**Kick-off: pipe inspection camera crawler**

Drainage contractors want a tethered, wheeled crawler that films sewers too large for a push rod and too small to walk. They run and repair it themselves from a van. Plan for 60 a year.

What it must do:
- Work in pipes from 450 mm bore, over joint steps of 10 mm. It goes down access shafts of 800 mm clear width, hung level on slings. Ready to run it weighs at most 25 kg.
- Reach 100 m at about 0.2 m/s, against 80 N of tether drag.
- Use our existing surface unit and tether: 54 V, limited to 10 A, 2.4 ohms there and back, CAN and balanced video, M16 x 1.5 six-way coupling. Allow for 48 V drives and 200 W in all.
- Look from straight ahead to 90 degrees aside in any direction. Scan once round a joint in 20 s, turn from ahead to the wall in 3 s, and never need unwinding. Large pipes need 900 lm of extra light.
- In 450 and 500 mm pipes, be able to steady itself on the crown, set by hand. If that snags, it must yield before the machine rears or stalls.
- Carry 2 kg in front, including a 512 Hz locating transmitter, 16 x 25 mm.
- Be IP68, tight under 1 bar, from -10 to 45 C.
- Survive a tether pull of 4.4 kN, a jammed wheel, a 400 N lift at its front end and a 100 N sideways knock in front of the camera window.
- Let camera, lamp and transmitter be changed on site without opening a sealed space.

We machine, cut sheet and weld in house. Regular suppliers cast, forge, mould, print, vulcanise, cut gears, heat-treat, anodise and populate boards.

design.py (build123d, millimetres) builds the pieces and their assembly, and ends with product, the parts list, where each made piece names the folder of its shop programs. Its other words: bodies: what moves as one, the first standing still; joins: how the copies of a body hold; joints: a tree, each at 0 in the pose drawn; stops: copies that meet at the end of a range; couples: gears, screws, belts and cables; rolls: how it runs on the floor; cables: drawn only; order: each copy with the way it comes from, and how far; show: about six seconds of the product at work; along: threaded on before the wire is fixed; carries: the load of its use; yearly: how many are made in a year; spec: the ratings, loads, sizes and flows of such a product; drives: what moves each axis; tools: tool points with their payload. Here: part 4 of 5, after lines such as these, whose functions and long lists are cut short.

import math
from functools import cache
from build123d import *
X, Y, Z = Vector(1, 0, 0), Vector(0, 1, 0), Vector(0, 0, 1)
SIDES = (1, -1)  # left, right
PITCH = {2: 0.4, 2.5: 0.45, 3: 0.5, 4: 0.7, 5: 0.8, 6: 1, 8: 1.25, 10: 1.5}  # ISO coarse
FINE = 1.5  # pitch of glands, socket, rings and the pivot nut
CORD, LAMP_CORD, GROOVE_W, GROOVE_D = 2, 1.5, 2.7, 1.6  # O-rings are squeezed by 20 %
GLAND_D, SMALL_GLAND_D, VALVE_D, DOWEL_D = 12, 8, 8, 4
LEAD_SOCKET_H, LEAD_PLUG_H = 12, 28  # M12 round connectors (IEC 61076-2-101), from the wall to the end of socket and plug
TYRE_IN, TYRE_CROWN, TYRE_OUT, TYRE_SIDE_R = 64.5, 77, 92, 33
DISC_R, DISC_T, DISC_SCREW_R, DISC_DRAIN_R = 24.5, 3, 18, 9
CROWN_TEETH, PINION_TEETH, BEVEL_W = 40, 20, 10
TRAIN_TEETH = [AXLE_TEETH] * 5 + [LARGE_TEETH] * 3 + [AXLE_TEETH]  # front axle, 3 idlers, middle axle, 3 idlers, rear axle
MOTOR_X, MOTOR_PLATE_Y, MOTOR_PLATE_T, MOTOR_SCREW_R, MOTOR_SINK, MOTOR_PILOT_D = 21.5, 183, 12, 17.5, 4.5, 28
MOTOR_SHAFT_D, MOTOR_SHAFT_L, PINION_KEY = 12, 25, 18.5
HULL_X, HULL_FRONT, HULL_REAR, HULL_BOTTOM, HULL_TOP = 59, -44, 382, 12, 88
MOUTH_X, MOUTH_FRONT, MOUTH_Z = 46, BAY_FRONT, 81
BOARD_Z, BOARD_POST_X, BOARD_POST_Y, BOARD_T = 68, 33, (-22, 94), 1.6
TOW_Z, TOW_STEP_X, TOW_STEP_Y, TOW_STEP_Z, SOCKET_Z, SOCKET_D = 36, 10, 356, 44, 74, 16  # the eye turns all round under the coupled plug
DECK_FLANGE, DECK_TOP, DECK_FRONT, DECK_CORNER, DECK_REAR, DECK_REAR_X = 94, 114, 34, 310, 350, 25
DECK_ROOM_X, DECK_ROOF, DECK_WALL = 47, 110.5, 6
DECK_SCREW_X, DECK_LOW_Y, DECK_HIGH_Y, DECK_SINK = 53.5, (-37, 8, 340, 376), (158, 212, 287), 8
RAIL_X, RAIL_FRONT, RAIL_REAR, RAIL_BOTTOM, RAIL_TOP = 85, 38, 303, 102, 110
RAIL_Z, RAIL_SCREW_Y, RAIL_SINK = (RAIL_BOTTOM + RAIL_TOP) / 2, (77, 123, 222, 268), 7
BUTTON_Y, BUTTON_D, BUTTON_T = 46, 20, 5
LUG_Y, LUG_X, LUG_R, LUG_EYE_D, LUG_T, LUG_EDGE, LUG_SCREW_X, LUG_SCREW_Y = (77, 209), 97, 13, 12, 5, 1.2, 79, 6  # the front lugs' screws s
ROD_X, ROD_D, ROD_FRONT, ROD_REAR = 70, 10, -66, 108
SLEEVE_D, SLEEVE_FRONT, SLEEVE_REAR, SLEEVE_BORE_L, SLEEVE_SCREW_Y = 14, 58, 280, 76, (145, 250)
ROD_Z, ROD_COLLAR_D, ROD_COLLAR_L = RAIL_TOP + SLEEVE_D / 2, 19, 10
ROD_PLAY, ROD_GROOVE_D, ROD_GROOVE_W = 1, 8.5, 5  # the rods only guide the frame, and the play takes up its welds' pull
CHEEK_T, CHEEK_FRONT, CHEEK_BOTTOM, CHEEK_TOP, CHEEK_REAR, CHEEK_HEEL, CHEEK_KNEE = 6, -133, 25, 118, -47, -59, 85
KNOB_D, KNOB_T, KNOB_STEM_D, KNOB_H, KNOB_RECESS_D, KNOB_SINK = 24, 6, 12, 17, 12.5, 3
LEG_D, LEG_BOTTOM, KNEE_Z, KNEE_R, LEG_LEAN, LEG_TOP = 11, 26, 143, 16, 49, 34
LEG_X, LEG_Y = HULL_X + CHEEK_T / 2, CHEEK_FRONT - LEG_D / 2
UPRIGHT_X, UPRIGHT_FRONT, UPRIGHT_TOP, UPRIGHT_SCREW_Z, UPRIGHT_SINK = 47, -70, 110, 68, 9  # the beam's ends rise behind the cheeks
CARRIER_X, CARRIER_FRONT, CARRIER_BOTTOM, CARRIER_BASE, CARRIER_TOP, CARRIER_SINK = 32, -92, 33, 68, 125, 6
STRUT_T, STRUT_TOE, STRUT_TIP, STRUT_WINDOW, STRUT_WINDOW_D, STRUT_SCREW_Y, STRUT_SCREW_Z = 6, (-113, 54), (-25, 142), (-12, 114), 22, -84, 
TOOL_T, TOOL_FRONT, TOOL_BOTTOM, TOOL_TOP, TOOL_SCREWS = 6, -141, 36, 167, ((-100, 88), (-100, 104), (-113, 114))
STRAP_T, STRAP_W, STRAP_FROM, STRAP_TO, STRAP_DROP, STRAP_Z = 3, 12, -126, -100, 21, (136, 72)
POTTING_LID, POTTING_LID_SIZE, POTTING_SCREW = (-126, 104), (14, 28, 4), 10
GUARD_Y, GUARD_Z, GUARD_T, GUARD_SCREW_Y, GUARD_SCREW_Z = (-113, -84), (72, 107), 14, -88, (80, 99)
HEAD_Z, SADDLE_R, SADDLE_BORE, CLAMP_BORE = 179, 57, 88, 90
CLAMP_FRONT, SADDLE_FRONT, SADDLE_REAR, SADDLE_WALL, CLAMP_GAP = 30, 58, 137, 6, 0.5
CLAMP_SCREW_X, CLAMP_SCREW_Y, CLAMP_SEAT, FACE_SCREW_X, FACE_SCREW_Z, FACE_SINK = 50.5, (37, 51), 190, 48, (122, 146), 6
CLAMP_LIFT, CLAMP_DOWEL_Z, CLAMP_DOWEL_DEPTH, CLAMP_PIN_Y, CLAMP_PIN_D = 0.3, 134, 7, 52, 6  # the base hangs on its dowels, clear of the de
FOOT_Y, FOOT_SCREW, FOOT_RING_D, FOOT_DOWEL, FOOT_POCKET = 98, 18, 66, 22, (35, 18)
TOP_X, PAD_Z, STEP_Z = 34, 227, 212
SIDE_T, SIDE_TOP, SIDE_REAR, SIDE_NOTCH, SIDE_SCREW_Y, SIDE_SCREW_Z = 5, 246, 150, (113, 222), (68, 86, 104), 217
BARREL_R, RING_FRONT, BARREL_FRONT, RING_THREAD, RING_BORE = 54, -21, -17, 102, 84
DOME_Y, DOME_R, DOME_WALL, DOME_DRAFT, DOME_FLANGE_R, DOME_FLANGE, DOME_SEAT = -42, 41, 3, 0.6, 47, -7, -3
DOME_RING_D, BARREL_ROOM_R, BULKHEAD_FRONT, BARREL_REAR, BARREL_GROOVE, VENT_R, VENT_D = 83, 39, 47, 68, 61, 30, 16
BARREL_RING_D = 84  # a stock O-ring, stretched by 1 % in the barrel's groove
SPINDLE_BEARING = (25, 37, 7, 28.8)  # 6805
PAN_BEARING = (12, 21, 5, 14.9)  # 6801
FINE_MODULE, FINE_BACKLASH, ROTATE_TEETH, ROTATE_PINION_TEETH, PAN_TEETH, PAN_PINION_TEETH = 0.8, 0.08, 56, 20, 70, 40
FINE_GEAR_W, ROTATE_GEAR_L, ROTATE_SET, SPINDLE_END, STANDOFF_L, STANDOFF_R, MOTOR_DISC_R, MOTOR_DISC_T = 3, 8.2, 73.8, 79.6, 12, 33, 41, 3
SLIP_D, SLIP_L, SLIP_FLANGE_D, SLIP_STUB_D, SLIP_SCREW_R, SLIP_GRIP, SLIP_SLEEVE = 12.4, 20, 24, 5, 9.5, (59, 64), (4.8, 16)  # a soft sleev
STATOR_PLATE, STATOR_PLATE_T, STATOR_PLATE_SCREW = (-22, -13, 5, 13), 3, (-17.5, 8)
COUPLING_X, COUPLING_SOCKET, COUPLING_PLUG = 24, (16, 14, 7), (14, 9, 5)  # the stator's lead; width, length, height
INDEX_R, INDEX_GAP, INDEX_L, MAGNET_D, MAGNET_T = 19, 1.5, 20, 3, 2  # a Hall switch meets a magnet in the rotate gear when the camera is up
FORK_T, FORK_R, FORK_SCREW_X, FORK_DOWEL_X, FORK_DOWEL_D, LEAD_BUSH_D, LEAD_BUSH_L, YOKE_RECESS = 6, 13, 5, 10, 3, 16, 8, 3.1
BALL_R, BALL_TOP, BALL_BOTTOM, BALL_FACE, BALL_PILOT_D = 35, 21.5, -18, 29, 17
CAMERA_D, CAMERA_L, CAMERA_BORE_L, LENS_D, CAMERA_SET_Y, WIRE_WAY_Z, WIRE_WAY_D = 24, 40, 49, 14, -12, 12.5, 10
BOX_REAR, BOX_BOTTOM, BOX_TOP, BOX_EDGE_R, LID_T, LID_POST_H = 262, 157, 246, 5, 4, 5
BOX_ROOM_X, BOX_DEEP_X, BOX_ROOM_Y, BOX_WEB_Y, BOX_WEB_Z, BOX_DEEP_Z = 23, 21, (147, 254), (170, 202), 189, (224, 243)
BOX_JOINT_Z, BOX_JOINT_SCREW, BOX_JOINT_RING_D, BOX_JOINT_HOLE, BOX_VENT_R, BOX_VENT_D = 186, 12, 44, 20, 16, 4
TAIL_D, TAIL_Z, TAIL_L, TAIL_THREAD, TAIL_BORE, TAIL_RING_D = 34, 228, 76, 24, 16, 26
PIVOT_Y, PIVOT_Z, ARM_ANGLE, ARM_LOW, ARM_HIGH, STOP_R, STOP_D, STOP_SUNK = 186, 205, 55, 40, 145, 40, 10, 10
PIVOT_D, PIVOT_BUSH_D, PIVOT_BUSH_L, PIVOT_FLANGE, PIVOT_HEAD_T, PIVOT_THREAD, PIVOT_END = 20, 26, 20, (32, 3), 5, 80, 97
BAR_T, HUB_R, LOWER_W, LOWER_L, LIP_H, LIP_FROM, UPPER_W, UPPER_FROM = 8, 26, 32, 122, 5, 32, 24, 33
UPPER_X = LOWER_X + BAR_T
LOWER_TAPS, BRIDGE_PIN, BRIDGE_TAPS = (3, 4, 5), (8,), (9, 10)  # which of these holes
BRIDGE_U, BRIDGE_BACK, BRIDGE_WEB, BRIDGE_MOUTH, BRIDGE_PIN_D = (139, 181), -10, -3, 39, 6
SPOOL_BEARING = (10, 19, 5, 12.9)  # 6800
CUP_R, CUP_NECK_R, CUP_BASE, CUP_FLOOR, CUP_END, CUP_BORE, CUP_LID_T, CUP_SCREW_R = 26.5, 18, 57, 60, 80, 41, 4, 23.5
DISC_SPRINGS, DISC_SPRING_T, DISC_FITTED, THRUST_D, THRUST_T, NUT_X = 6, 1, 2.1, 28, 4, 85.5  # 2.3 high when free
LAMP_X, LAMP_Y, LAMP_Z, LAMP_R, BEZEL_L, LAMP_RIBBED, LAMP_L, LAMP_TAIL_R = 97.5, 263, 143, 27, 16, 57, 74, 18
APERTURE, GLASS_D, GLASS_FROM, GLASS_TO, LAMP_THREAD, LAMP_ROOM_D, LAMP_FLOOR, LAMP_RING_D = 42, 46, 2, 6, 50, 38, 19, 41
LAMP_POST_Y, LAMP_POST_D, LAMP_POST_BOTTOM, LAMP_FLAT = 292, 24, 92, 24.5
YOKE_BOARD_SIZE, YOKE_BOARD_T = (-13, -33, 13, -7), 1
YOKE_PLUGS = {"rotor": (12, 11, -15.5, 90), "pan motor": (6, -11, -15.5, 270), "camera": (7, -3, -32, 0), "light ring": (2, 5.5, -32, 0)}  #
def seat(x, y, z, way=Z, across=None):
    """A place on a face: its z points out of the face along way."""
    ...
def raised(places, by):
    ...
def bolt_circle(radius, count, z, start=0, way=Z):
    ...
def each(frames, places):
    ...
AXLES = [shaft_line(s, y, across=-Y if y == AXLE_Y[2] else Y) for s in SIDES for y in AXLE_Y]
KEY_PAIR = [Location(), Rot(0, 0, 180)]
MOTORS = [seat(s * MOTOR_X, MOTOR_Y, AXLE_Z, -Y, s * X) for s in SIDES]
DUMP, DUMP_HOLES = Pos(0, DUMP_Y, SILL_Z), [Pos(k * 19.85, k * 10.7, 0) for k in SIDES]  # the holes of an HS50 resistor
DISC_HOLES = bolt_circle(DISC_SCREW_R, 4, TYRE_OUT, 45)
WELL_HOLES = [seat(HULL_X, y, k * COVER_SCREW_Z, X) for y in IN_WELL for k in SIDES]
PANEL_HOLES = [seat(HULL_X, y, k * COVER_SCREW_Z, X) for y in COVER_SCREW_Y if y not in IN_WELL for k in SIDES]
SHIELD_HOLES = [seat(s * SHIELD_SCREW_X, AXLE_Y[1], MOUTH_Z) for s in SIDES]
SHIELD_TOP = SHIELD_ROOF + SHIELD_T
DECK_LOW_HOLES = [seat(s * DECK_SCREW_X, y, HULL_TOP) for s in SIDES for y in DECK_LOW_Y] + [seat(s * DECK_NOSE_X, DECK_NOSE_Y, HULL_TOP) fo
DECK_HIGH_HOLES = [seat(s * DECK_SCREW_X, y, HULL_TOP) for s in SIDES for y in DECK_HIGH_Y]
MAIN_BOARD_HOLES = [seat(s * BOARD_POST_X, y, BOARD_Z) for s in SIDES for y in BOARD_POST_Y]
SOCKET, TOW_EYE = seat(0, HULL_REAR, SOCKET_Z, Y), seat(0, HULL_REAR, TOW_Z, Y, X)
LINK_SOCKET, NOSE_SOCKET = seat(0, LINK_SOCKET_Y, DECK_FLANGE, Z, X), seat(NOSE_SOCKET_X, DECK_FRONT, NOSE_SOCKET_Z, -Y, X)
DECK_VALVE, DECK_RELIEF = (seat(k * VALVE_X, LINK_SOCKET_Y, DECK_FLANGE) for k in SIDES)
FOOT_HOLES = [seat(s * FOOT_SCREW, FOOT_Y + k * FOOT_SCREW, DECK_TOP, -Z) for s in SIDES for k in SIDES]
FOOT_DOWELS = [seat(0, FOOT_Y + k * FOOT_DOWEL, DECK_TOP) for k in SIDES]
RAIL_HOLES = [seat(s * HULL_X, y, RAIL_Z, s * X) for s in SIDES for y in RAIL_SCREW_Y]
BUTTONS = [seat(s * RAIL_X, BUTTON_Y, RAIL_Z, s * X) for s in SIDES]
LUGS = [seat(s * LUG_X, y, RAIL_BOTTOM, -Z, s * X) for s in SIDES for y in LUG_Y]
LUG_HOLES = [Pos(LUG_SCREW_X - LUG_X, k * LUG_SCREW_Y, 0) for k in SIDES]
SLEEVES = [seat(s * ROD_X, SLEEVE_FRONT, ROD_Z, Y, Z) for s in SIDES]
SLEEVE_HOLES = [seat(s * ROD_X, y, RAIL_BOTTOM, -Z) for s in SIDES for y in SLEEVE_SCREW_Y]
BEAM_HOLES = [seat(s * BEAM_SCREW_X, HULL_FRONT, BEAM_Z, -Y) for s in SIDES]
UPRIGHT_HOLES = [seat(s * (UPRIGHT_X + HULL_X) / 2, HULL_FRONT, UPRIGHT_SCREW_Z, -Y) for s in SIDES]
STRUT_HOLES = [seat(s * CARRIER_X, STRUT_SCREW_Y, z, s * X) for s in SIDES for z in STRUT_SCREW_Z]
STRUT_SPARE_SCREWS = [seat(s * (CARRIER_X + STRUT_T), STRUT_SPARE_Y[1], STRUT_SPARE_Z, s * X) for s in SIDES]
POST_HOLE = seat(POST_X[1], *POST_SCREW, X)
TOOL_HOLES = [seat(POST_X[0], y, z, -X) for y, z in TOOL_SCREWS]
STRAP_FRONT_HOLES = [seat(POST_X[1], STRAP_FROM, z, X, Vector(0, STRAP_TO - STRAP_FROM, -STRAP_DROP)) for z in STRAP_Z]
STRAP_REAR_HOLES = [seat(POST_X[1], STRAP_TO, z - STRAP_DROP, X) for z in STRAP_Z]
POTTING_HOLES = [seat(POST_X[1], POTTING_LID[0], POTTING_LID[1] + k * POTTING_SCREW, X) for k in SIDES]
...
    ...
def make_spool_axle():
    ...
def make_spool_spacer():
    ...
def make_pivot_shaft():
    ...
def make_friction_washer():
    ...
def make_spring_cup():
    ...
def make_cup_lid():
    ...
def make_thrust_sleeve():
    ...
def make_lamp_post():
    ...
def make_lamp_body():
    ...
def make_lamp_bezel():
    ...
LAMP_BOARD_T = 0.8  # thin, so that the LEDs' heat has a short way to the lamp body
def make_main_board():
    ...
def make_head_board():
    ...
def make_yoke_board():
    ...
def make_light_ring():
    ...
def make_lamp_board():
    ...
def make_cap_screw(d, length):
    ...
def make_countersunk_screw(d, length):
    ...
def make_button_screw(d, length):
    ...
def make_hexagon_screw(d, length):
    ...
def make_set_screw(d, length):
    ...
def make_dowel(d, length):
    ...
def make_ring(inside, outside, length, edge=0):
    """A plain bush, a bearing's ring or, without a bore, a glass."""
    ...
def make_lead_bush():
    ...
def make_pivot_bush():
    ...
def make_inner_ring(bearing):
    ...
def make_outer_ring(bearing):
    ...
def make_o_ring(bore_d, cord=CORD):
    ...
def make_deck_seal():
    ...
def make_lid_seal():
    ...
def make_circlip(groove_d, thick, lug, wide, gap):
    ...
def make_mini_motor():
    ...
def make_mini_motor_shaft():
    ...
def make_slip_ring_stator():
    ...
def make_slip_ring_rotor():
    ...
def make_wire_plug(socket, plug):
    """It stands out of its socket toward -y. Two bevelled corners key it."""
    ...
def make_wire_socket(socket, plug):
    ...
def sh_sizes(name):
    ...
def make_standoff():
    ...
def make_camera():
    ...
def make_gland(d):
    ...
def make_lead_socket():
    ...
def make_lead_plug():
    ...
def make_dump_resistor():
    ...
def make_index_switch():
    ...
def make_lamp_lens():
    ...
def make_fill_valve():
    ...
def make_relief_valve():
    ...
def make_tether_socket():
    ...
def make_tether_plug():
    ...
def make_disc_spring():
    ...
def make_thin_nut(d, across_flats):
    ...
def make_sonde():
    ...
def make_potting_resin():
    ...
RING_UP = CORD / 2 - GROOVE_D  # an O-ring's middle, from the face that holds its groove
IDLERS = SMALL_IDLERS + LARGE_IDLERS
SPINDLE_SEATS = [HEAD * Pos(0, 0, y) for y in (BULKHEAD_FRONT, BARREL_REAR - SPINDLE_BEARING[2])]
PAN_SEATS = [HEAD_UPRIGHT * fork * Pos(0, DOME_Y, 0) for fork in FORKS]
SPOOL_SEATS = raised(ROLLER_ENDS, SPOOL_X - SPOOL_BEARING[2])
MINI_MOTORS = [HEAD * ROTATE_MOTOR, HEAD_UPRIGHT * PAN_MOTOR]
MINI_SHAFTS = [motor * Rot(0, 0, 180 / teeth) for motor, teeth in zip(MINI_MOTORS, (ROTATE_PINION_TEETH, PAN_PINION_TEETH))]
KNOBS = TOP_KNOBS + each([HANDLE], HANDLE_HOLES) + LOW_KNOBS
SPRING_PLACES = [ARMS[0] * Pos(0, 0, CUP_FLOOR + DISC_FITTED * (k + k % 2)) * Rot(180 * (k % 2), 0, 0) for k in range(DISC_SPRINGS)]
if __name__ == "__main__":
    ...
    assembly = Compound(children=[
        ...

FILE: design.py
        Location() * make_gear_guard(),  # Gear guard-1
        *[at * make_cap_screw(3, 10) for at in raised(SHIELD_HOLES, SHIELD_TOP - MOUTH_Z)],  # Gear guard screw
        *[at * make_rim() for at in AXLES],  # Rim
        *[at * make_tyre() for at in raised(AXLES, TYRE_CROWN)],  # Tyre
        *[at * make_wheel_disc() for at in AXLES],  # Wheel disc
        *[at * make_countersunk_screw(3, 10) for at in raised(each(AXLES, DISC_HOLES), DISC_T)],  # Disc screw
        *[at * make_button_screw(5, 12) for at in raised(AXLES, TYRE_OUT + DISC_T)],  # Wheel screw
        DUMP * make_dump_resistor(),  # Dump resistor-1
        *[at * make_cap_screw(3, 8) for at in raised(each([DUMP], DUMP_HOLES), 2)],  # Resistor screw
        Pos(0, 0, BOARD_Z) * make_main_board(),  # Main board-1
        *[at * make_cap_screw(3, 8) for at in raised(MAIN_BOARD_HOLES, BOARD_T)],  # Main board screw
        SOCKET * make_tether_socket(),  # Tether socket-1
        SOCKET * make_tether_plug(),  # Tether plug-1
        TOW_EYE * make_towing_eye(),  # Towing eye-1
        Location() * make_deck(),  # Deck-1
        Location() * make_deck_seal(),  # Deck seal-1
        *[at * make_cap_screw(4, 12) for at in raised(DECK_LOW_HOLES, DECK_FLANGE - HULL_TOP)],  # Deck screw
        *[at * make_cap_screw(4, 25) for at in raised(DECK_HIGH_HOLES, DECK_TOP - HULL_TOP - DECK_SINK)],  # Long deck screw
        TAIL * Pos(0, 0, TAIL_L) * make_gland(GLAND_D),  # Cable gland-1
        *[at * make_lead_socket() for at in (NOSE_SOCKET, LAMP_SOCKET)],  # Lead socket
        *[at * make_lead_plug() for at in (NOSE_SOCKET, LAMP_SOCKET)],  # Lead plug
        LINK_SOCKET * make_lead_socket(),  # Link socket-1
        LINK_SOCKET * make_lead_plug(),  # Link plug-1
        BOX_JOINT * make_lead_socket(),  # Head socket-1
        BOX_JOINT * make_lead_plug(),  # Head plug-1
        *[at * make_fill_valve() for at in (DECK_VALVE, BOX_VALVE)],  # Fill valve
        *[at * make_relief_valve() for at in (DECK_RELIEF, BOX_RELIEF)],  # Relief valve
        Location() * make_left_rail(),  # Left rail-1
        Location() * make_right_rail(),  # Right rail-1
        *[at * make_cap_screw(3, 25) for at in raised(RAIL_HOLES, RAIL_X - HULL_X - RAIL_SINK)],  # Rail screw
        *[at * make_lug() for at in LUGS],  # Lug
        *[at * make_button_screw(3, 12) for at in raised(each(LUGS, LUG_HOLES), LUG_T)],  # Lug screw
        *[at * make_rail_button() for at in BUTTONS],  # Rail button
        *[at * make_countersunk_screw(4, 12) for at in raised(BUTTONS, BUTTON_T)],  # Button screw
        *[at * make_rod_sleeve() for at in SLEEVES],  # Rod sleeve
        *[at * make_countersunk_screw(4, 16) for at in SLEEVE_HOLES],  # Sleeve screw
        *[at * make_rod_collar() for at in SLEEVES],  # Rod collar
        *[at * make_set_screw(4, 6) for at in raised(each(SLEEVES, [ROD_SET]), 6 - (ROD_COLLAR_D - ROD_GROOVE_D) / 2)],  # Rod set screw
        *[at * make_side_rod() for at in raised(SLEEVES, ROD_FRONT - SLEEVE_FRONT)],  # Side rod
        *[Pos(s * LEG_X - CHEEK_T / 2, 0, 0) * make_cheek() for s in SIDES],  # Cheek
        *[Pos(s * LEG_X, LEG_Y, LEG_BOTTOM) * make_leg() for s in SIDES],  # Leg
        HANDLE * make_handle(),  # Handle-1
        *[at * make_knob() for at in KNOBS],  # Knob
        *[at * make_countersunk_screw(5, 30) for at in raised(TOP_KNOBS, KNOB_H - KNOB_SINK)],  # Knob screw
        *[at * make_countersunk_screw(5, 30) for at in raised(KNOBS[2:], KNOB_H - KNOB_SINK)],  # Frame screw
        Location() * make_cross_beam(),  # Cross beam-1
        *[at * make_cap_screw(4, 25) for at in raised(UPRIGHT_HOLES, HULL_FRONT - UPRIGHT_FRONT - UPRIGHT_SINK)],  # Beam screw
        Location() * make_tool_carrier(),  # Tool carrier-1
        *[at * make_cap_screw(6, 50) for at in raised(BEAM_HOLES, HULL_FRONT - CARRIER_FRONT - CARRIER_SINK)],  # Carrier screw
        *[Pos(s * (CARRIER_X + STRUT_T / 2) - STRUT_T / 2, 0, 0) * make_strut() for s in SIDES],  # Strut
        *[at * make_button_screw(4, 12) for at in raised(STRUT_HOLES, STRUT_T)],  # Strut screw
        *[at * make_button_screw(3, 6) for at in STRUT_SPARE_SCREWS + [POST_HOLE]],  # Accessory screw
        Location() * make_tool_plate(),  # Tool plate-1
        *[at * make_button_screw(5, 12) for at in raised(TOOL_HOLES[:2], TOOL_T)],  # Tool plate screw
        *[at * make_button_screw(5, 16) for at in raised(TOOL_HOLES[2:], TOOL_T)],  # Block screw
        Location() * make_sonde_block(),  # Sonde block-1
        SONDE * make_sonde(),  # Sonde-1
        Location() * make_potting_resin(),  # Potting resin-1
        BLOCK_FACE_HOLE * make_button_screw(3, 6),  # Block face screw-1
        *[at * make_strap() for at in STRAP_FRONT_HOLES],  # Strap
        *[at * make_hexagon_screw(4, 12) for at in raised(STRAP_FRONT_HOLES + STRAP_REAR_HOLES, STRAP_T)],  # Strap screw
        Location() * make_potting_lid(),  # Potting lid-1
        *[at * make_button_screw(3, 10) for at in raised(POTTING_HOLES, POTTING_LID_SIZE[2])],  # Potting lid screw
        Location() * make_lead_guard(),  # Lead guard-1
        *[at * make_cap_screw(3, 16) for at in raised(GUARD_HOLES, GUARD_T - 4)],  # Guard screw
        Location() * make_saddle(),  # Saddle-1
        Pos(0, FOOT_Y, DECK_TOP + RING_UP) * make_o_ring(FOOT_RING_D),  # Saddle seal-1
        *[at * make_cap_screw(5, 12) for at in raised(FOOT_HOLES, DECK_TOP - DECK_ROOF)],  # Saddle screw
        *[at * make_dowel(DOWEL_D, 10) for at in raised(FOOT_DOWELS, -4) + raised(BOX_DOWELS, -5) + raised(each(ARMS, [HUB_DOWEL]) + CLAMP_DOWELS, -5)],  # Dowel
        Location() * make_clamp_base(),  # Clamp base-1
        *[at * make_cap_screw(5, 30) for at in raised(FACE_HOLES, SADDLE_FRONT - CLAMP_FRONT - FACE_SINK)],  # Clamp base screw
        Location() * make_clamp_cap(),  # Clamp cap-1
        CLAMP_PIN * Pos(0, 0, -8) * make_dowel(CLAMP_PIN_D, 12),  # Clamp pin-1
        *[at * make_cap_screw(4, 20) for at in raised(CLAMP_HOLES, CLAMP_SEAT - HEAD_Z + CLAMP_GAP)],  # Clamp screw
        Location() * make_hood(),  # Hood-1
        Location() * make_left_side_plate(),  # Left side plate-1
        Location() * make_right_side_plate(),  # Right side plate-1
        *[at * make_countersunk_screw(4, 12) for at in raised(HOOD_HOLES, SIDE_T)],  # Hood screw
        *[at * make_countersunk_screw(3, 10) for at in raised(SIDE_HOLES + HOOD_SMALL_HOLES, SIDE_T)],  # Side plate screw
        Location() * make_rear_housing(),  # Rear housing-1
        BOX_JOINT * Pos(0, 0, -RING_UP) * make_o_ring(BOX_JOINT_RING_D),  # Housing seal-1
        *[at * make_cap_screw(4, 16) for at in raised(BOX_HOLES, SADDLE_WALL)],  # Housing screw
        Location() * make_housing_lid(),  # Housing lid-1
        Location() * make_lid_seal(),  # Lid seal-1
        *[at * make_cap_screw(3, 10) for at in raised(LID_HOLES, LID_T)],  # Lid screw
        Pos(0, 0, BOX_BOTTOM + LID_POST_H) * make_head_board(),  # Head board-1
        *[at * make_cap_screw(3, 6) for at in raised(HEAD_BOARD_HOLES, BOARD_T)],  # Head board screw
        TAIL * make_rear_barrel(),  # Rear barrel-1
        TAIL * Pos(0, 0, RING_UP) * make_o_ring(TAIL_RING_D),  # Rear barrel seal-1
        HEAD * make_camera_barrel(),  # Camera barrel-1
        HEAD * Pos(0, 0, BARREL_GROOVE + GROOVE_W / 2) * make_o_ring(SADDLE_BORE - 2 * GROOVE_D),  # Barrel seal-1
        HEAD * make_dome(),  # Dome-1
        HEAD * Pos(0, 0, DOME_SEAT - RING_UP) * make_o_ring(DOME_RING_D),  # Dome seal-1
        HEAD * make_dome_ring(),  # Dome ring-1
        HEAD * GUARD_ROD_SEAT * make_guard_rod(),  # Guard rod-1
        *[at * make_outer_ring(SPINDLE_BEARING) for at in SPINDLE_SEATS],  # Spindle bearing outer
        *[at * make_inner_ring(SPINDLE_BEARING) for at in SPINDLE_SEATS],  # Spindle bearing inner
        HEAD * make_spindle(),  # Spindle-1
        HEAD * make_rotate_gear(),  # Rotate gear-1
        HEAD * Pos(0, 0, BARREL_REAR + ROTATE_GEAR_L) * make_circlip(23.9, 1.2, 4.4, 3, 4.2),  # Spindle circlip-1
        *[at * make_standoff() for at in each([HEAD], STANDOFF_HOLES)],  # Standoff
        *[at * make_dowel(DOWEL_D, 24) for at in raised(each([HEAD], DISC_DOWELS), -8)],  # Motor disc dowel
        HEAD * make_motor_disc(),  # Motor disc-1
        HEAD * MAGNET_SEAT * Pos(0, 0, -MAGNET_T) * make_dowel(MAGNET_D, MAGNET_T),  # Index magnet-1
        HEAD * MAGNET_SEAT * Pos(0, 0, INDEX_GAP) * make_index_switch(),  # Index switch-1
        HEAD * INDEX_HOLE * make_thin_nut(4, 7),  # Index nut-1
        *[at * make_cap_screw(3, 8) for at in raised(each([HEAD], STANDOFF_HOLES), STANDOFF_L + MOTOR_DISC_T)],  # Motor disc screw
        HEAD * make_slip_ring_stator(),  # Slip ring stator-1
        HEAD * make_slip_ring_rotor(),  # Slip ring rotor-1
        HEAD * Pos(0, 0, SLIP_GRIP[0]) * make_ring(*SLIP_SLEEVE, SLIP_GRIP[1] - SLIP_GRIP[0]),  # Rotor sleeve-1
        HEAD * make_stator_plate(),  # Stator plate-1
        *[at * make_cap_screw(3, 6) for at in raised(each([HEAD], STATOR_PLATE_HOLES), STATOR_PLATE_T)],  # Stator plate screw
        HEAD * COUPLING * make_wire_socket(COUPLING_SOCKET, COUPLING_PLUG),  # Stator socket-1
        HEAD * COUPLING * make_wire_plug(COUPLING_SOCKET, COUPLING_PLUG),  # Stator plug-1
        *[at * make_cap_screw(2, 5) for at in raised(each([HEAD], SLIP_HOLES), 2)],  # Slip ring screw
        *[at * make_mini_motor() for at in MINI_MOTORS],  # Camera motor
        *[at * make_mini_motor_shaft() for at in MINI_SHAFTS],  # Camera motor shaft
        *[at * make_cap_screw(2, 6) for at in raised(each(MINI_MOTORS, MINI_HOLES), MOTOR_DISC_T)],  # Camera motor screw
        MINI_SHAFTS[0] * make_rotate_pinion(),  # Rotate pinion-1
        MINI_SHAFTS[1] * make_pan_pinion(),  # Pan pinion-1
        *[at * make_set_screw(3, 4) for at in raised(each(MINI_SHAFTS, [MINI_SET_SEAT]) + [HEAD * ROTATE_SET_SEAT], 4)],  # Gear set screw
        HEAD_UPRIGHT * make_yoke(),  # Yoke-1
        *[at * make_cap_screw(3, 10) for at in raised(each([HEAD_UPRIGHT], YOKE_HOLES), 4)],  # Yoke screw
        HEAD * make_lead_bush(),  # Lead bush-1
        *[HEAD_UPRIGHT * at * make_fork_arm() for at in FORKS],  # Fork arm
        *[HEAD_UPRIGHT * at * make_cap_screw(3, 12) for at in raised(each(FORKS, FORK_HOLES), FORK_T)],  # Fork screw
        *[HEAD_UPRIGHT * at * make_dowel(FORK_DOWEL_D, 10) for at in raised(each(FORKS, FORK_DOWELS), -5)],  # Fork dowel
        YOKE_BOARD * make_yoke_board(),  # Yoke board-1
        *[HEAD_UPRIGHT * FORKS[0] * at * make_cap_screw(2, 6) for at in raised(FORK_POSTS, YOKE_BOARD_T)],  # Yoke board screw
        YOKE_SOCKETS["rotor"] * make_wire_socket(*sh_sizes("rotor")),  # Rotor socket-1
        YOKE_SOCKETS["rotor"] * make_wire_plug(*sh_sizes("rotor")),  # Rotor plug-1
        YOKE_SOCKETS["pan motor"] * make_wire_socket(*sh_sizes("pan motor")),  # Pan motor socket-1
        YOKE_SOCKETS["pan motor"] * make_wire_plug(*sh_sizes("pan motor")),  # Pan motor plug-1
        YOKE_SOCKETS["camera"] * make_wire_socket(*sh_sizes("camera")),  # Camera socket-1

        YOKE_SOCKETS["camera"] * make_wire_plug(*sh_sizes("camera")),  # Camera plug-1
        YOKE_SOCKETS["light ring"] * make_wire_socket(*sh_sizes("light ring")),  # Light ring socket-1
        YOKE_SOCKETS["light ring"] * make_wire_plug(*sh_sizes("light ring")),  # Light ring plug-1
        *[at * make_outer_ring(PAN_BEARING) for at in PAN_SEATS],  # Pan bearing outer
        *[at * make_inner_ring(PAN_BEARING) for at in PAN_SEATS],  # Pan bearing inner
        BALL * make_camera_ball(),  # Camera ball-1
        BALL * make_pan_gear(),  # Pan gear-1
        *[at * make_cap_screw(3, 8) for at in raised(each([BALL], PAN_HOLES), BALL_TOP + BALL_BOTTOM)],  # Pan gear screw
        BALL * BALL_FRONT * make_camera(),  # Camera-1
        BALL * CAMERA_SET * Pos(0, 0, BALL_BOTTOM + CAMERA_D / 2 + 5) * make_set_screw(3, 5),  # Camera set screw-1
        BALL * BALL_FRONT * make_light_ring(),  # Light ring-1
        *[at * make_cap_screw(2, 6) for at in raised(each([BALL * BALL_FRONT], LIGHT_RING_HOLES), BOARD_T)],  # Light ring screw
        BALL * BALL_FRONT * make_lens_shroud(),  # Lens shroud-1
        *[at * make_pivot_bush() for at in raised(ARMS, TOP_X)],  # Pivot bush
        *[at * make_dowel(STOP_D, 24) for at in raised(STOPS, -STOP_SUNK)],  # Stop pin
        ARMS[0] * make_pivot_shaft(),  # Pivot shaft-1
        *[at * make_friction_washer() for at in ARMS],  # Friction washer
        *[at * make_cap_screw(3, 12) for at in raised(each(ARMS, WASHER_HOLES), BAR_T)],  # Washer screw
        *[at * make_lower_bar() for at in ARMS],  # Lower bar
        *[at * make_upper_bar() for at in (ARMS[0] * Pos(0, 0, UPPER_X), ARMS[0] * Pos(0, 0, -UPPER_X - BAR_T))],  # Upper bar
        *[at * make_cap_screw(6, 16) for at in each(ARMS, arm_holes(UPPER_X + BAR_T, (LOWER_TAPS[-1], BRIDGE_TAPS[-1])))],  # Arm bolt
        ARMS[0] * make_cross_piece(),  # Cross piece-1
        *[at * make_dowel(BRIDGE_PIN_D, 14) for at in each(ARMS, arm_holes(UPPER_X - 8, BRIDGE_PIN))],  # Cross piece pin
        ARMS[0] * make_spring_cup(),  # Spring cup-1
        *[at * make_set_screw(4, 5) for at in each(ARMS[:1], CUP_PLUGS)],  # Cup plug
        *[at * make_disc_spring() for at in SPRING_PLACES],  # Disc spring
        ARMS[0] * make_thrust_sleeve(),  # Thrust sleeve-1
        ARMS[0] * make_cup_lid(),  # Cup lid-1
        *[at * make_cap_screw(3, 10) for at in raised(each(ARMS[:1], CUP_HOLES), CUP_LID_T)],  # Cup screw
        ARMS[0] * Pos(0, 0, NUT_X) * make_thin_nut(PIVOT_D, 30),  # Pivot nut-1
        ROLLER * make_spool(),  # Spool-1
        ROLLER * make_spool_axle(),  # Spool axle-1
        *[at * make_outer_ring(SPOOL_BEARING) for at in SPOOL_SEATS],  # Spool bearing outer
        *[at * make_inner_ring(SPOOL_BEARING) for at in SPOOL_SEATS],  # Spool bearing inner
        *[at * make_spool_spacer() for at in ROLLER_ENDS],  # Spool spacer
        *[at * make_button_screw(6, 20) for at in raised(ROLLER_ENDS, UPPER_X + BAR_T)],  # Spool screw
        LAMP_POST * make_lamp_post(),  # Lamp post-1
        *[at * make_cap_screw(4, 12) for at in raised(LAMP_POST_HOLES, RAIL_BOTTOM - LAMP_POST_BOTTOM - 4.5)],  # Lamp post screw
        LAMP_POST * seat(0, 0, 9.5, -Z) * make_cap_screw(5, 25),  # Lamp screw-1
        LAMP * make_lamp_body(),  # Lamp body-1
        LAMP * make_lamp_bezel(),  # Lamp bezel-1
        LAMP * Pos(0, 0, GLASS_FROM) * make_ring(0, GLASS_D, GLASS_TO - GLASS_FROM),  # Lamp glass-1
        LAMP * Pos(0, 0, GLASS_TO - RING_UP * LAMP_CORD / CORD) * make_o_ring(LAMP_RING_D, LAMP_CORD),  # Lamp seal-1
        LAMP * LAMP_BOARD * make_lamp_board(),  # Lamp board-1
        *[at * make_cap_screw(2.5, 5) for at in raised(each([LAMP * LAMP_BOARD], LAMP_BOARD_HOLES), LAMP_BOARD_T)],  # Lamp board screw
        LAMP * LAMP_BOARD * make_lamp_lens(),  # Lamp lens-1
        LAMP * LAMP_GLAND_SEAT * make_gland(SMALL_GLAND_D),  # Lamp gland-1
    ])


# ======================================================================== product
ALUMINIUM, STAINLESS, BAR_STAINLESS, GEAR_STEEL = "aluminium 6061-T6", "stainless steel 316", "stainless steel 303", "case-hardening steel 16MnCr5"
MADE = [
    (ALUMINIUM, "dark grey anodised", ["Hull", "Gear cover", "Lamp body", "Lamp post"]),
    (ALUMINIUM, "grey anodised", ["Deck"]),
    (ALUMINIUM, "black anodised", ["Lead guard", "Yoke", "Fork arm", "Camera ball"]),
    (ALUMINIUM, "aluminium", ["Motor plate", "Rim", "Left rail", "Right rail", "Rod sleeve", "Cross beam", "Tool carrier", "Strut", "Tool plate", "Potting lid", "Saddle", "Clamp base", "Clamp cap",
                              "Hood", "Left side plate", "Right side plate", "Rear housing", "Housing lid", "Rear barrel", "Camera barrel", "Dome ring", "Spindle", "Motor disc", "Stator plate", "Lower bar", "Upper bar",
                              "Cross piece", "Spool spacer", "Spring cup", "Cup lid", "Thrust sleeve", "Lamp bezel"]),
    (STAINLESS, "stainless steel", ["Lug", "Side rod", "Cheek", "Leg", "Handle", "Strap"]),
    (BAR_STAINLESS, "stainless steel", ["Wheel disc", "Rail button", "Rod collar", "Knob", "Pivot shaft", "Spool axle"]),
    ("stainless steel 420", "stainless steel", ["Axle", "Drive axle", "Guard rod"]),
    ("stainless steel 2205", "stainless steel", ["Towing eye"]),  # duplex, yields at 450 MPa
    (GEAR_STEEL, "blackened steel", ["Axle gear", "Small idler", "Large idler"]),
    (GEAR_STEEL, "steel", ["Idler pin"]),
    ("brass C360", "brass", ["Rotate gear", "Rotate pinion", "Pan gear", "Pan pinion"]),
    ("PVC", "black plastic", ["Sonde block"]),  # the resin bonds to it
    ("acetal (POM)", "black plastic", ["Spool"]),
    ("PA12", "white plastic", ["Gear guard"]),
    ("ABS", "black plastic", ["Lens shroud"]),
    ("phenolic laminate", "dark grey plastic", ["Friction washer"]),
    ("rubber NBR", "black rubber", ["Tyre"]),
    ("PC", "clear", ["Dome"]),
    ("FR4", "green", ["Main board", "Head board"]),
    ("FR4", "black", ["Light ring", "Yoke board"]),
    ("FR4", "white", ["Lamp board"]),
]
STANDARD = {
    "ISO4762 M2x5": ["Slip ring screw"], "ISO4762 M2x6": ["Camera motor screw", "Light ring screw", "Yoke board screw"], "ISO4762 M2.5x5": ["Lamp board screw"],
    "ISO4762 M3x6": ["Head board screw", "Stator plate screw"], "ISO4762 M3x8": ["Main board screw", "Motor disc screw", "Pan gear screw", "Resistor screw"], "ISO4762 M3x10": ["Lid screw", "Yoke screw", "Cup screw", "Gear guard screw"],
    "ISO4762 M3x12": ["Fork screw", "Washer screw"], "ISO4762 M3x16": ["Guard screw"], "ISO4762 M3x25": ["Rail screw"],
    "ISO4762 M4x12": ["Deck screw", "Lamp post screw", "Plate screw"], "ISO4762 M4x16": ["Motor screw", "Housing screw"], "ISO4762 M4x20": ["Clamp screw"], "ISO4762 M4x25": ["Long deck screw", "Beam screw"],
    "ISO4762 M4x40": ["Long plate screw"], "ISO4762 M5x10": ["Pinion screw"], "ISO4762 M5x12": ["Saddle screw"], "ISO4762 M5x25": ["Lamp screw"], "ISO4762 M5x30": ["Clamp base screw"], "ISO4762 M6x16": ["Arm bolt"], "ISO4762 M6x50": ["Carrier screw"],
    "ISO10642 M3x10": ["Disc screw", "Side plate screw"], "ISO10642 M4x8": ["Blanking screw"], "ISO10642 M4x12": ["Well screw", "Button screw", "Hood screw"],
    "ISO10642 M4x16": ["Sleeve screw"], "ISO10642 M4x25": ["Panel screw"], "ISO10642 M5x30": ["Knob screw", "Frame screw"],
    "ISO7380 M3x6": ["Block face screw", "Accessory screw"], "ISO7380 M3x10": ["Potting lid screw"], "ISO7380 M3x12": ["Lug screw"], "ISO7380 M4x12": ["Strut screw"], "ISO7380 M5x12": ["Wheel screw", "Tool plate screw"],
    "ISO7380 M5x16": ["Block screw"], "ISO7380 M6x20": ["Spool screw"], "ISO4017 M4x12": ["Strap screw"], "ISO4035 M4": ["Index nut"], "ISO4035 M20x1.5": ["Pivot nut"],
    "ISO4026 M3x4": ["Gear set screw"], "ISO4026 M3x5": ["Camera set screw"], "ISO4026 M4x5": ["Cup plug"], "ISO4026 M4x6": ["Rod set screw"],
    "ISO2338 3x10": ["Fork dowel"], "ISO2338 4x10": ["Dowel"], "ISO2338 4x24": ["Motor disc dowel"], "ISO2338 6x12": ["Clamp pin"], "ISO2338 6x14": ["Cross piece pin"], "ISO2338 10x24": ["Stop pin"],
}
BEARINGS = {"Axle": (6902, "bearing steel 100Cr6"), "Pinion": (6901, "bearing steel 100Cr6"), "Spindle": (6805, "bearing steel 100Cr6"), "Pan": (6801, "bearing steel 100Cr6"),
            "Spool": (6800, "stainless steel 420")}
O_RINGS = {"Saddle seal": (FOOT_RING_D, CORD), "Housing seal": (BOX_JOINT_RING_D, CORD), "Rear barrel seal": (TAIL_RING_D, CORD),
           "Barrel seal": (BARREL_RING_D, CORD), "Dome seal": (DOME_RING_D, CORD), "Lamp seal": (LAMP_RING_D, LAMP_CORD)}


def thread(d, place, start, end, male=False, pitch=None):
    """A thread along the z of a place."""
    at = lambda z: [round(v, 3) for v in (place * Pos(0, 0, z)).position]
    return {"male": male, "d": d, "pitch": pitch or PITCH[d], "from": at(start), "to": at(end)}


def unit(name, material, finish, grams, *threads):
    return {"bought": name, "material": material, "finish": finish, "grams": grams, **({"threads": list(threads)} if threads else {})}


HERE = Location()
GEAR_MOTOR = "planetary gear motor 42 mm, 48 V 90 W, 7270 rpm, 91:1, with encoder; shaft with keyway and M5 end hole"
MINI_MOTOR = "planetary gear motor 16 mm, 12 V 1 W, 11 rpm, 0.1 N m, with encoder and slip clutch"
SLIP_RING = "capsule slip ring 12.4 mm, 12 ways, 2 A, gold contacts"
TETHER_COUPLING = "underwater bulkhead connector M16x1.5, 6 ways, 250 V 10 A, socket and keyed plug"
LEAD_WAYS = {"Lead": "4 ways, 4 A", "Link": "8 ways, 2 A", "Head": "17 ways, 1.5 A"}
UNITS = {
    "Drive motor": unit(GEAR_MOTOR, "steel", "black paint", 780, *[thread(4, at, 0, -10) for at in bolt_circle(MOTOR_SCREW_R, 4, 0, 45)]),
    "Drive motor shaft": unit(GEAR_MOTOR, "steel", "steel", 36, thread(5, HERE, MOTOR_SHAFT_L, MOTOR_SHAFT_L - 11)),
    "Camera motor": unit(MINI_MOTOR, "steel", "steel", 36, *[thread(2, at, 0, -4) for at in MINI_HOLES]),
    "Camera motor shaft": unit(MINI_MOTOR, "steel", "steel", 1),
    "Crown gear": unit("hardened bevel gear, module 1.5, 40 teeth, 2:1, bore 15 with two keyways", "steel C45", "blackened steel", 95),
    "Bevel pinion": unit("hardened bevel gear, module 1.5, 20 teeth, 2:1, bore 12 with keyway", "steel C45", "blackened steel", 32),
    "Pinion washer": unit("large washer ISO7093 M5, 15 x 1, zinc steel", "steel", "zinc steel", 1.2),
    "Axle shim": unit("shim ring 15 x 21 x 0.5, steel, DIN 988", "steel", "steel", 0.67),  # or thinner or thicker, as the stack measures
    "Slip ring stator": unit(SLIP_RING, "PBT-GF30", "black plastic", 6),
    "Slip ring rotor": unit(SLIP_RING, "PBT-GF30", "black plastic", 2),
    "Camera": unit("colour zoom camera module 24 mm, 12 V 2 W, with balanced video line driver", "aluminium", "black paint", 35),
    "Sonde": unit("locating sonde 512 Hz, 16 x 25, 12 V 0.5 W, sealed in a PVC shell", "PVC", "black plastic", 15),
    "Potting resin": unit("two-part polyurethane potting resin for underwater splices", "resin", "black plastic", 9),
    "Index switch": unit("Hall switch in a threaded barrel M4 x 20, 3 to 24 V, open collector", STAINLESS, "stainless steel", 2, thread(4, HERE, 0, INDEX_L, True)),
    "Index magnet": {"bought": "MAGNET 3x2"},
    "Rotor sleeve": unit("silicone tube 4.8 x 16, 5 long, slit", "silicone", "white plastic", 1.1),
    "Stator socket": unit("keyed wire-to-wire socket, 12 ways in two rows, 2 mm pitch, 2 A", "PA6", "black plastic", 1.2),
    "Stator plug": unit("keyed crimp plug, 12 ways in two rows, 2 mm pitch, 2 A", "PA6", "black plastic", 0.7),
    **{f"{name.capitalize()} socket": unit(f"keyed board socket JST SH, {ways} ways, 1 A, side entry", "PA6", "white plastic", 0.1) for name, (ways, *_) in YOKE_PLUGS.items()},
    **{f"{name.capitalize()} plug": unit(f"keyed crimp plug JST SH, {ways} ways, 1 A", "PBT-GF30", "white plastic", 0.1) for name, (ways, *_) in YOKE_PLUGS.items()},
    "Dump resistor": unit("aluminium-housed wirewound resistor HS50, 100 ohm, 50 W", "aluminium", "gold anodised", 32),
    "Lamp lens": unit("triple collimating lens 35 mm, 25 degrees, for 3.5 mm LEDs", "acrylic", "clear", 5),
    **{f"{name} socket": unit(f"keyed bulkhead socket M12, {ways}, IP68, with sealing ring", STAINLESS, "stainless steel", 12, thread(GLAND_D, HERE, 0, -6, True, FINE), thread(GLAND_D, HERE, 4.5, LEAD_SOCKET_H, True, 1))
       for name, ways in LEAD_WAYS.items()},
    **{f"{name} plug": unit(f"keyed cable plug M12, {ways}, IP68, moulded on", STAINLESS, "stainless steel", 12, thread(GLAND_D, HERE, LEAD_SOCKET_H - 6, LEAD_SOCKET_H, False, 1)) for name, ways in LEAD_WAYS.items()},
    "Tether socket": unit(TETHER_COUPLING, STAINLESS, "stainless steel", 45, thread(SOCKET_D, HERE, 0, -12, True, FINE)),
    "Tether plug": unit(TETHER_COUPLING, STAINLESS, "stainless steel", 80),
    "Cable gland": unit("cable gland M12x1.5, IP68, for 4 to 6.5 mm, with sealing ring", STAINLESS, "stainless steel", 12, thread(GLAND_D, HERE, 0, -6, True, FINE)),
    "Lamp gland": unit("cable gland M8x1.25, IP68, for 3 to 5 mm, with sealing ring", STAINLESS, "stainless steel", 6, thread(SMALL_GLAND_D, HERE, 0, -6, True)),
    "Fill valve": unit("air fill valve M8 with 0.8 mm throttle, pin to let the air out, cap and sealing ring", STAINLESS, "stainless steel", 9, thread(VALVE_D, HERE, 0, -6, True)),
    "Relief valve": unit("air relief valve M8, opens outward at 1.5 bar, passes 100 l/min, IP68, with sealing ring", STAINLESS, "stainless steel", 9, thread(VALVE_D, HERE, 0, -6, True)),
    "Standoff": unit("brass spacer bolt M3, 12 long, with 6 mm stud", "brass", "brass", 2.67, thread(3, HERE, -0.75, -6, True), thread(3, HERE, STANDOFF_L, STANDOFF_L - 6)),
    "Shaft seal": unit("rotary shaft seal for pressure 15 x 24 x 5, type TCV, 5 bar, nbr, stainless spring", "rubber NBR", "black rubber", 3),
    "Gear key": unit("square-ended parallel key DIN6885 B 5 x 5 x 10, steel C45", "steel C45", "steel", 2),
    "Crown key": unit("square-ended parallel key DIN6885 B 5 x 5 x 12, steel C45", "steel C45", "steel", 2.4),
    "Pinion key": unit("square-ended parallel key DIN6885 B 4 x 4 x 12, steel C45", "steel C45", "steel", 1.5),
    "Wheel key": unit("square-ended parallel key DIN6885 B 5 x 5 x 12, stainless A4", STAINLESS, "stainless steel", 2.4),
    "Crown circlip": {**unit("shaft circlip DIN 471 15 x 1, groove 14.3 x 1.1", "spring steel", "blackened steel", 0.67), "flexible": True},
    "Spindle circlip": {**unit("shaft circlip DIN 471 25 x 1.2, groove 23.9 x 1.3", "spring steel", "blackened steel", 1.84), "flexible": True},
    "Idler bush": unit("sintered bronze bush 8 x 12 x 8", "sintered bronze SINT-A50, oil-soaked", "bronze", 3.32),  # bushes are sold oversize (r7, E7); drawn as pressed in, with an H7 bore
    "Lead bush": unit("flanged nylon bush 14 x 16 x 8, flange 19 x 1", "PA6", "black plastic", 0.5),
    "Pivot bush": unit("flanged sintered bush 20 x 26 x 20, flange 32 x 3", "sintered bronze SINT-A50, oil-soaked", "bronze", 34),
    "Disc spring": unit("stainless Belleville spring 40 x 20.4 x 1, 2.3 high when free, 355 N as fitted", "stainless spring steel 301", "stainless steel", 7.3),
    "Lamp glass": unit("toughened glass disc 46 x 4", "glass", "clear", 17),
    "Cover seal": unit("O-ring of 2 mm cord, 918 long, NBR 70", "rubber NBR", "black rubber", 4),
    "Deck seal": unit("O-ring of 2 mm cord, 996 long, NBR 70", "rubber NBR", "black rubber", 4),
    "Lid seal": unit("O-ring of 2 mm cord, 306 long, NBR 70", "rubber NBR", "black rubber", 1.2),
}
MADE_THREADS = {
    "Camera barrel": [thread(RING_THREAD, HERE, BARREL_FRONT + 0.2, DOME_SEAT - 6, False, FINE)],
    "Dome ring": [thread(RING_THREAD, HERE, BARREL_FRONT + 3, DOME_FLANGE, True, FINE)],
    "Lamp body": [thread(LAMP_THREAD, HERE, GLASS_TO, BEZEL_L - 3, True, FINE)],
    "Lamp bezel": [thread(LAMP_THREAD, HERE, GLASS_TO + 2, BEZEL_L - 0.2, False, FINE)],
    "Rear barrel": [thread(TAIL_THREAD, HERE, -3, BOX_ROOM_Y[1] - BOX_REAR, True, FINE)],
    "Rear housing": [thread(TAIL_THREAD, TAIL, -GROOVE_D, BOX_ROOM_Y[1] - BOX_REAR, False, FINE)],
    "Pivot shaft": [thread(PIVOT_D, HERE, PIVOT_THREAD, PIVOT_END, True, FINE)],
    "Towing eye": [thread(10, HERE, -3, -17, True)],
}
PIECES = {name: {"folder": name.lower().replace(" ", "_"), "material": material, "finish": finish} for material, finish, names in MADE for name in names}
PIECES |= {name: {"bought": size, "material": STAINLESS, "finish": "stainless steel"} for size, names in STANDARD.items() for name in names}
PIECES |= {f"{name} bearing {ring}": {"bought": f"BEARING {size}", "material": steel, "finish": "steel"} for name, (size, steel) in BEARINGS.items() for ring in ("outer", "inner")}
PIECES |= {name: {"bought": f"ORING {bore_d:g}x{cord:g}", "material": "rubber NBR"} for name, (bore_d, cord) in O_RINGS.items()} | UNITS
for name, threads in MADE_THREADS.items():
    PIECES[name]["threads"] = threads


def some(name, *numbers):
    return [f"{name}-{k}" for k in numbers]


def run(name, count, batch=0):
    """So many copies in a row; batch counts such rows from 0."""
    return some(name, *range(batch * count + 1, (batch + 1) * count + 1))


def first(*names):
    return [f"{name}-1" for name in names]


def rings(name, *numbers):
    return some(f"{name} bearing outer", *numbers) + some(f"{name} bearing inner", *numbers)


def where(place):
    return [round(v, 3) for v in place.position]


def way_of(place, local=Z):
    return [round(v, 4) for v in (place * Pos(local)).position - place.position]


HANDS = ("left", "right")
WHEELS = [f"{hand} {end} wheel" for hand in HANDS for end in ("front", "middle", "rear")]
AXLE_COPIES = ["Axle-1", "Drive axle-1", "Axle-2", "Axle-3", "Drive axle-2", "Axle-4"]
IDLER_COPIES = run("Small idler", 6) + run("Large idler", 6)
IDLER_NAMES = [f"{hand} {end} idler {k}" for end in ("front", "rear") for hand in HANDS for k in (1, 2, 3)]

BODIES, JOINTS, COUPLES = {"chassis": first("Hull")}, [], []


def hinge(name, on, copies, place, axis, **more):
    BODIES[name] = copies
    JOINTS.append({"name": name, "type": "hinge", "on": on, "moves": name, "at": where(place), "axis": list(axis), **more})


for k, name in enumerate(WHEELS):
    parts = [f"{piece}-{k + 1}" for piece in ("Axle gear", "Axle shim", "Rim", "Tyre", "Wheel disc", "Wheel screw")] + run("Gear key", 2, k) + run("Wheel key", 2, k)
    crown = ([f"{piece}-{k // 3 + 1}" for piece in ("Crown gear", "Crown circlip")] + run("Crown key", 2, k // 3)) * (k % 3 == 1)
    hinge(name, "chassis", [AXLE_COPIES[k], *parts, *crown, *run("Disc screw", 4, k), *some("Axle bearing inner", k + 1, k + 7)], AXLES[k] * Pos(0, 0, TYRE_CROWN), X)
for k, name in enumerate(IDLER_NAMES):
    hinge(name, "chassis", [IDLER_COPIES[k], f"Idler bush-{k + 1}"], IDLERS[k] * Pos(0, 0, GEAR_X), X)
for k, (hand, side) in enumerate(zip(HANDS, SIDES)):
    hinge(f"{hand} motor", "chassis", [f"{piece}-{k + 1}" for piece in ("Drive motor shaft", "Bevel pinion", "Pinion key", "Pinion washer", "Pinion screw", "Pinion bearing inner")], MOTORS[k], Y)
    COUPLES.append({"follows": f"{hand} motor", "drive": WHEELS[3 * k + 1], "ratio": -side * CROWN_TEETH / PINION_TEETH, "between": [f"Bevel pinion-{k + 1}", f"Crown gear-{k + 1}"]})
    wheels = [(WHEELS[i], f"Axle gear-{i + 1}") for i in range(3 * k, 3 * k + 3)]
    idlers = list(zip(IDLER_NAMES, IDLER_COPIES))
    train = [wheels[0], *idlers[3 * k : 3 * k + 3], wheels[1], *idlers[3 * k + 6 : 3 * k + 9], wheels[2]]
    for driver, follower in [(i, i - 1) for i in range(4, 0, -1)] + [(i, i + 1) for i in range(4, 8)]:
        COUPLES.append({"follows": train[follower][0], "drive": train[driver][0], "ratio": -TRAIN_TEETH[driver] / TRAIN_TEETH[follower], "between": [train[follower][1], train[driver][1]]})

ROTATING = first("Spindle", "Rotate gear", "Index magnet", "Spindle circlip", "Slip ring rotor", "Rotor sleeve", "Yoke", "Lead bush") + run("Spindle bearing inner", 2) + run("Yoke screw", 4) + run("Fork arm", 2) + run("Fork screw", 4)
ROTATING += run("Fork dowel", 4) + run("Pan bearing outer", 2) + ["Gear set screw-3", "Camera motor-2"] + run("Camera motor screw", 2, 1)
YOKE_PAIRS = [first(f"{name.capitalize()} plug", f"{name.capitalize()} socket") for name in YOKE_PLUGS]
ROTATING += first("Yoke board") + run("Yoke board screw", 2) + [copy for pair in YOKE_PAIRS for copy in pair]
PANNING = first("Camera ball", "Pan gear", "Camera", "Camera set screw", "Light ring", "Lens shroud") + run("Pan gear screw", 2) + run("Light ring screw", 2) + run("Pan bearing inner", 2)
ARM = first("Pivot shaft", "Cross piece", "Spring cup", "Thrust sleeve", "Cup lid", "Pivot nut", "Spool axle") + run("Washer screw", 2 * len(WASHER_HOLES)) + run("Arm bolt", 4) + run("Disc spring", DISC_SPRINGS) + run("Cup screw", 6) + run("Cup plug", 2)
ARM += [copy for name in ("Lower bar", "Upper bar", "Friction washer", "Cross piece pin", "Spool bearing inner", "Spool spacer", "Spool screw") for copy in run(name, 2)] + some("Dowel", 5, 6)
hinge("camera rotate", "chassis", ROTATING, HEAD * Pos(0, 0, BULKHEAD_FRONT), Y)
hinge("rotate motor", "chassis", first("Camera motor shaft", "Rotate pinion", "Gear set screw"), MINI_MOTORS[0], Y)
hinge("camera pan", "camera rotate", PANNING, BALL, Z, range=[-90, 90])
hinge("pan motor", "camera rotate", ["Camera motor shaft-2", "Pan pinion-1", "Gear set screw-2"], MINI_MOTORS[1], Z)
hinge("arm", "chassis", ARM, ARMS[0], X, range=[ARM_ANGLE - ARM_HIGH, ARM_ANGLE - ARM_LOW], holds_by=first("Friction washer", "Rear housing"))
hinge("roller", "arm", first("Spool") + run("Spool bearing outer", 2), ROLLER, X)
COUPLES += [{"follows": "rotate motor", "drive": "camera rotate", "ratio": -ROTATE_TEETH / ROTATE_PINION_TEETH, "between": first("Rotate pinion", "Rotate gear")},
            {"follows": "pan motor", "drive": "camera pan", "ratio": -PAN_TEETH / PAN_PINION_TEETH, "between": first("Pan pinion", "Pan gear")}]

PRESSED = [(copy, "Hull-1") for copy in run("Axle bearing outer", 6) + run("Idler pin", len(IDLERS))]
PRESSED += [(copy, f"Gear cover-{k + 1}") for k in (0, 1) for copy in run("Axle bearing outer", 3, k + 2) + run("Shaft seal", 3, k) + run("Shaft seal", 3, k + 2)]
PRESSED += list(zip(run("Idler bush", 12), IDLER_COPIES)) + [(copy, "Rear housing-1") for copy in run("Pivot bush", 2) + run("Stop pin", 4) + some("Dowel", 3, 4)]
PRESSED += [(copy, "Saddle-1") for copy in some("Dowel", 1, 2, 7, 8)] + [("Dowel-5", "Lower bar-1"), ("Dowel-6", "Lower bar-2")] + [(copy, "Cross piece-1") for copy in run("Cross piece pin", 2)]
PRESSED += [(f"{name} bearing outer-{k}", f"{holder}-{k if holder == 'Fork arm' else 1}") for name, holder in (("Pinion", "Motor plate"), ("Spindle", "Camera barrel"), ("Pan", "Fork arm"), ("Spool", "Spool")) for k in (1, 2)]
PRESSED += [(copy, "Camera ball-1") for copy in run("Pan bearing inner", 2)] + [(copy, "Yoke-1") for copy in run("Fork dowel", 4)] + [(copy, "Camera barrel-1") for copy in run("Motor disc dowel", 2)]
PRESSED += [first("Clamp pin", "Clamp cap"), first("Rotor sleeve", "Spindle"), first("Slip ring rotor", "Rotor sleeve")]
PRESSED += [first("Stator plug", "Stator socket"), *YOKE_PAIRS]  # these plugs hold by friction
GLUED = [("Guard rod", "Dome ring"), ("Index magnet", "Rotate gear"), ("Lamp lens", "Lamp board"), ("Sonde", "Sonde block"), ("Potting resin", "Sonde block")]
GLUED += [("Lens shroud", "Light ring"), ("Stator socket", "Motor disc")]
JOINS = [[*pair, "press"] for pair in PRESSED] + [[f"Tyre-{k}", f"Rim-{k}", "overmould"] for k in range(1, 7)]
JOINS += [[a, b, "weld"] for k in (1, 2) for a, b in ((f"Leg-{k}", f"Cheek-{k}"), (f"Side rod-{k}", f"Cheek-{k}"), (f"Leg-{k}", "Handle-1"))]
JOINS += [[*first(*pair), "glue"] for pair in GLUED] + [[*first("Camera barrel", "Clamp cap"), "clamp"]] + [[socket, "Yoke board-1", "solder"] for _, socket in YOKE_PAIRS]
JOINS += [[*pair, "glue"] for pair in zip(run("Wheel screw", 6) + run("Pinion screw", 2), AXLE_COPIES + run("Drive motor shaft", 2))]  # threadlocker; the other screws in metal and the pivot nut get it too, but are not listed


def put(copies, way=None, travel=60, path=None):
    copies = [copies] if isinstance(copies, str) else copies
    return {"put": copies, **({"path": [list(move) for move in path]} if path else {"from": list(way), "travel": travel} if way else {})}


def group(name, steps, way=None, travel=60, path=None):
    return [{"group": name, "steps": steps}, put(f"@{name}", way, travel, path)]


def drive_order():
    steps = [put("Hull-1")]
    for k, axle in enumerate(AXLES):
        n, out = k + 1, Vector(way_of(axle))
        keys = [put(copy, way_of(axle * half, X), 10) for copy, half in zip(run("Gear key", 2, k), KEY_PAIR)]
        steps += [put(rings("Axle", n), out, 30)]
        steps += group(f"axle {n}", [put(AXLE_COPIES[k]), *keys, put(f"Axle gear-{n}", -out, 45)], out)
    for n, side in enumerate(SIDES, 1):
        inward = [-18 * side * X, 80 * Z]
        steps += [put(run("Crown key", 2, n - 1), path=inward), put(f"Crown gear-{n}", path=inward), put(f"Crown circlip-{n}", path=inward)]
    steps += [put(run("Idler pin", 3, k) + run("Idler pin", 3, k + 2), side * X, 30) for k, side in enumerate(SIDES)]
    motors = [put("Motor plate-1")]
    for k, side in enumerate(SIDES):
        n = k + 1
        motors += [put(rings("Pinion", n), -Y), put([f"Drive motor-{n}", f"Drive motor shaft-{n}"], Y), put(run("Motor screw", 4, k), -Y), put(f"Pinion key-{n}", side * X, 30)]
        motors += [put(f"{name}-{n}", -Y) for name in ("Bevel pinion", "Pinion washer", "Pinion screw")]
    steps += group("motors", motors, path=[7 * Y, 80 * Z]) + [put(run("Plate screw", 2) + first("Long plate screw"), Z, 80)]
    for k, side in enumerate(SIDES):
        out = side * X
        for i in (3 * k + j for j in (0, 1, 2, 6, 7, 8)):
            steps += group(IDLER_NAMES[i], [put(IDLER_COPIES[i]), put(f"Idler bush-{i + 1}", out, 20)], out, 30)
        cover = [put(f"Gear cover-{k + 1}"), put(run("Shaft seal", 3, k), -out, 30), put(run("Shaft seal", 3, k + 2), -out, 30), *[put(rings("Axle", 3 * k + j), -out, 20) for j in (7, 8, 9)]]
        # a thin sleeve over each axle's end carries the seals' lips past the keyways
        steps += [put(run("Axle shim", 3, k), out, 40), put(f"Cover seal-{k + 1}", out, 40), *group(f"cover {k + 1}", cover, out, 40), put(run("Well screw", len(WELL_HOLES), k) + run("Panel screw", len(PANEL_HOLES), k) + run("Blanking screw", 2, k), out, 40)]
    for k, axle in enumerate(AXLES):
        n, out = k + 1, way_of(axle)
        wheel = [put(f"Rim-{n}"), put(f"Tyre-{n}", out, 40), put(f"Wheel disc-{n}", out, 20), put(run("Disc screw", 4, k), out, 20)]
        steps += [put(run("Wheel key", 2, k), out, 30), *group(f"wheel {n}", wheel, out, 40), put(f"Wheel screw-{n}", out, 20)]
    steps += [put("Gear guard-1", Z, 80), put(run("Gear guard screw", 2), Z), put("Dump resistor-1", Z, 80), put(run("Resistor screw", 2), Z, 80)]
    return steps + [put("Main board-1", Z), put(run("Main board screw", 4), Z), put("Towing eye-1", Y), put(first("Tether socket", "Tether plug"), Y), put("Deck seal-1", Z)]


def top_order():
    """The sockets' leads are plugged into their boards before deck and lid are closed; all that comes later plugs in from outside."""
    deck = [put("Deck-1"), put(first("Link socket", "Fill valve", "Relief valve"), Z), put("Lead socket-1", -Y), put("Saddle seal-1", Z)]
    deck += group("saddle", [put("Saddle-1"), put(run("Dowel", 2), -Z), put(some("Dowel", 7, 8), -Y)], Z) + [put(run("Saddle screw", 4), -Z)]
    steps = group("deck", deck, Z) + [put(run("Deck screw", len(DECK_LOW_HOLES)) + run("Long deck screw", len(DECK_HIGH_HOLES)), Z, 160)]
    lid = [put("Housing lid-1"), put("Head board-1", Z), put(run("Head board screw", 4), Z)]
    box = [put("Rear housing-1"), put(["Pivot bush-1", "Stop pin-1", "Stop pin-2", "Lead socket-2"], X), put(["Pivot bush-2", "Stop pin-3", "Stop pin-4", "Fill valve-2", "Relief valve-2"], -X), put(some("Dowel", 3, 4) + first("Head socket"), -Y)]
    box += [put("Rear barrel seal-1", Y), put("Rear barrel-1", Y), put("Cable gland-1", Y), put("Lid seal-1", -Z), *group("lid", lid, -Z), put(run("Lid screw", len(LID_HOLES)), -Z)]
    return steps + [put("Housing seal-1", Y), *group("rear housing", box, Y), put(run("Housing screw", 4), -Y, 120), put("Link plug-1", Z)]
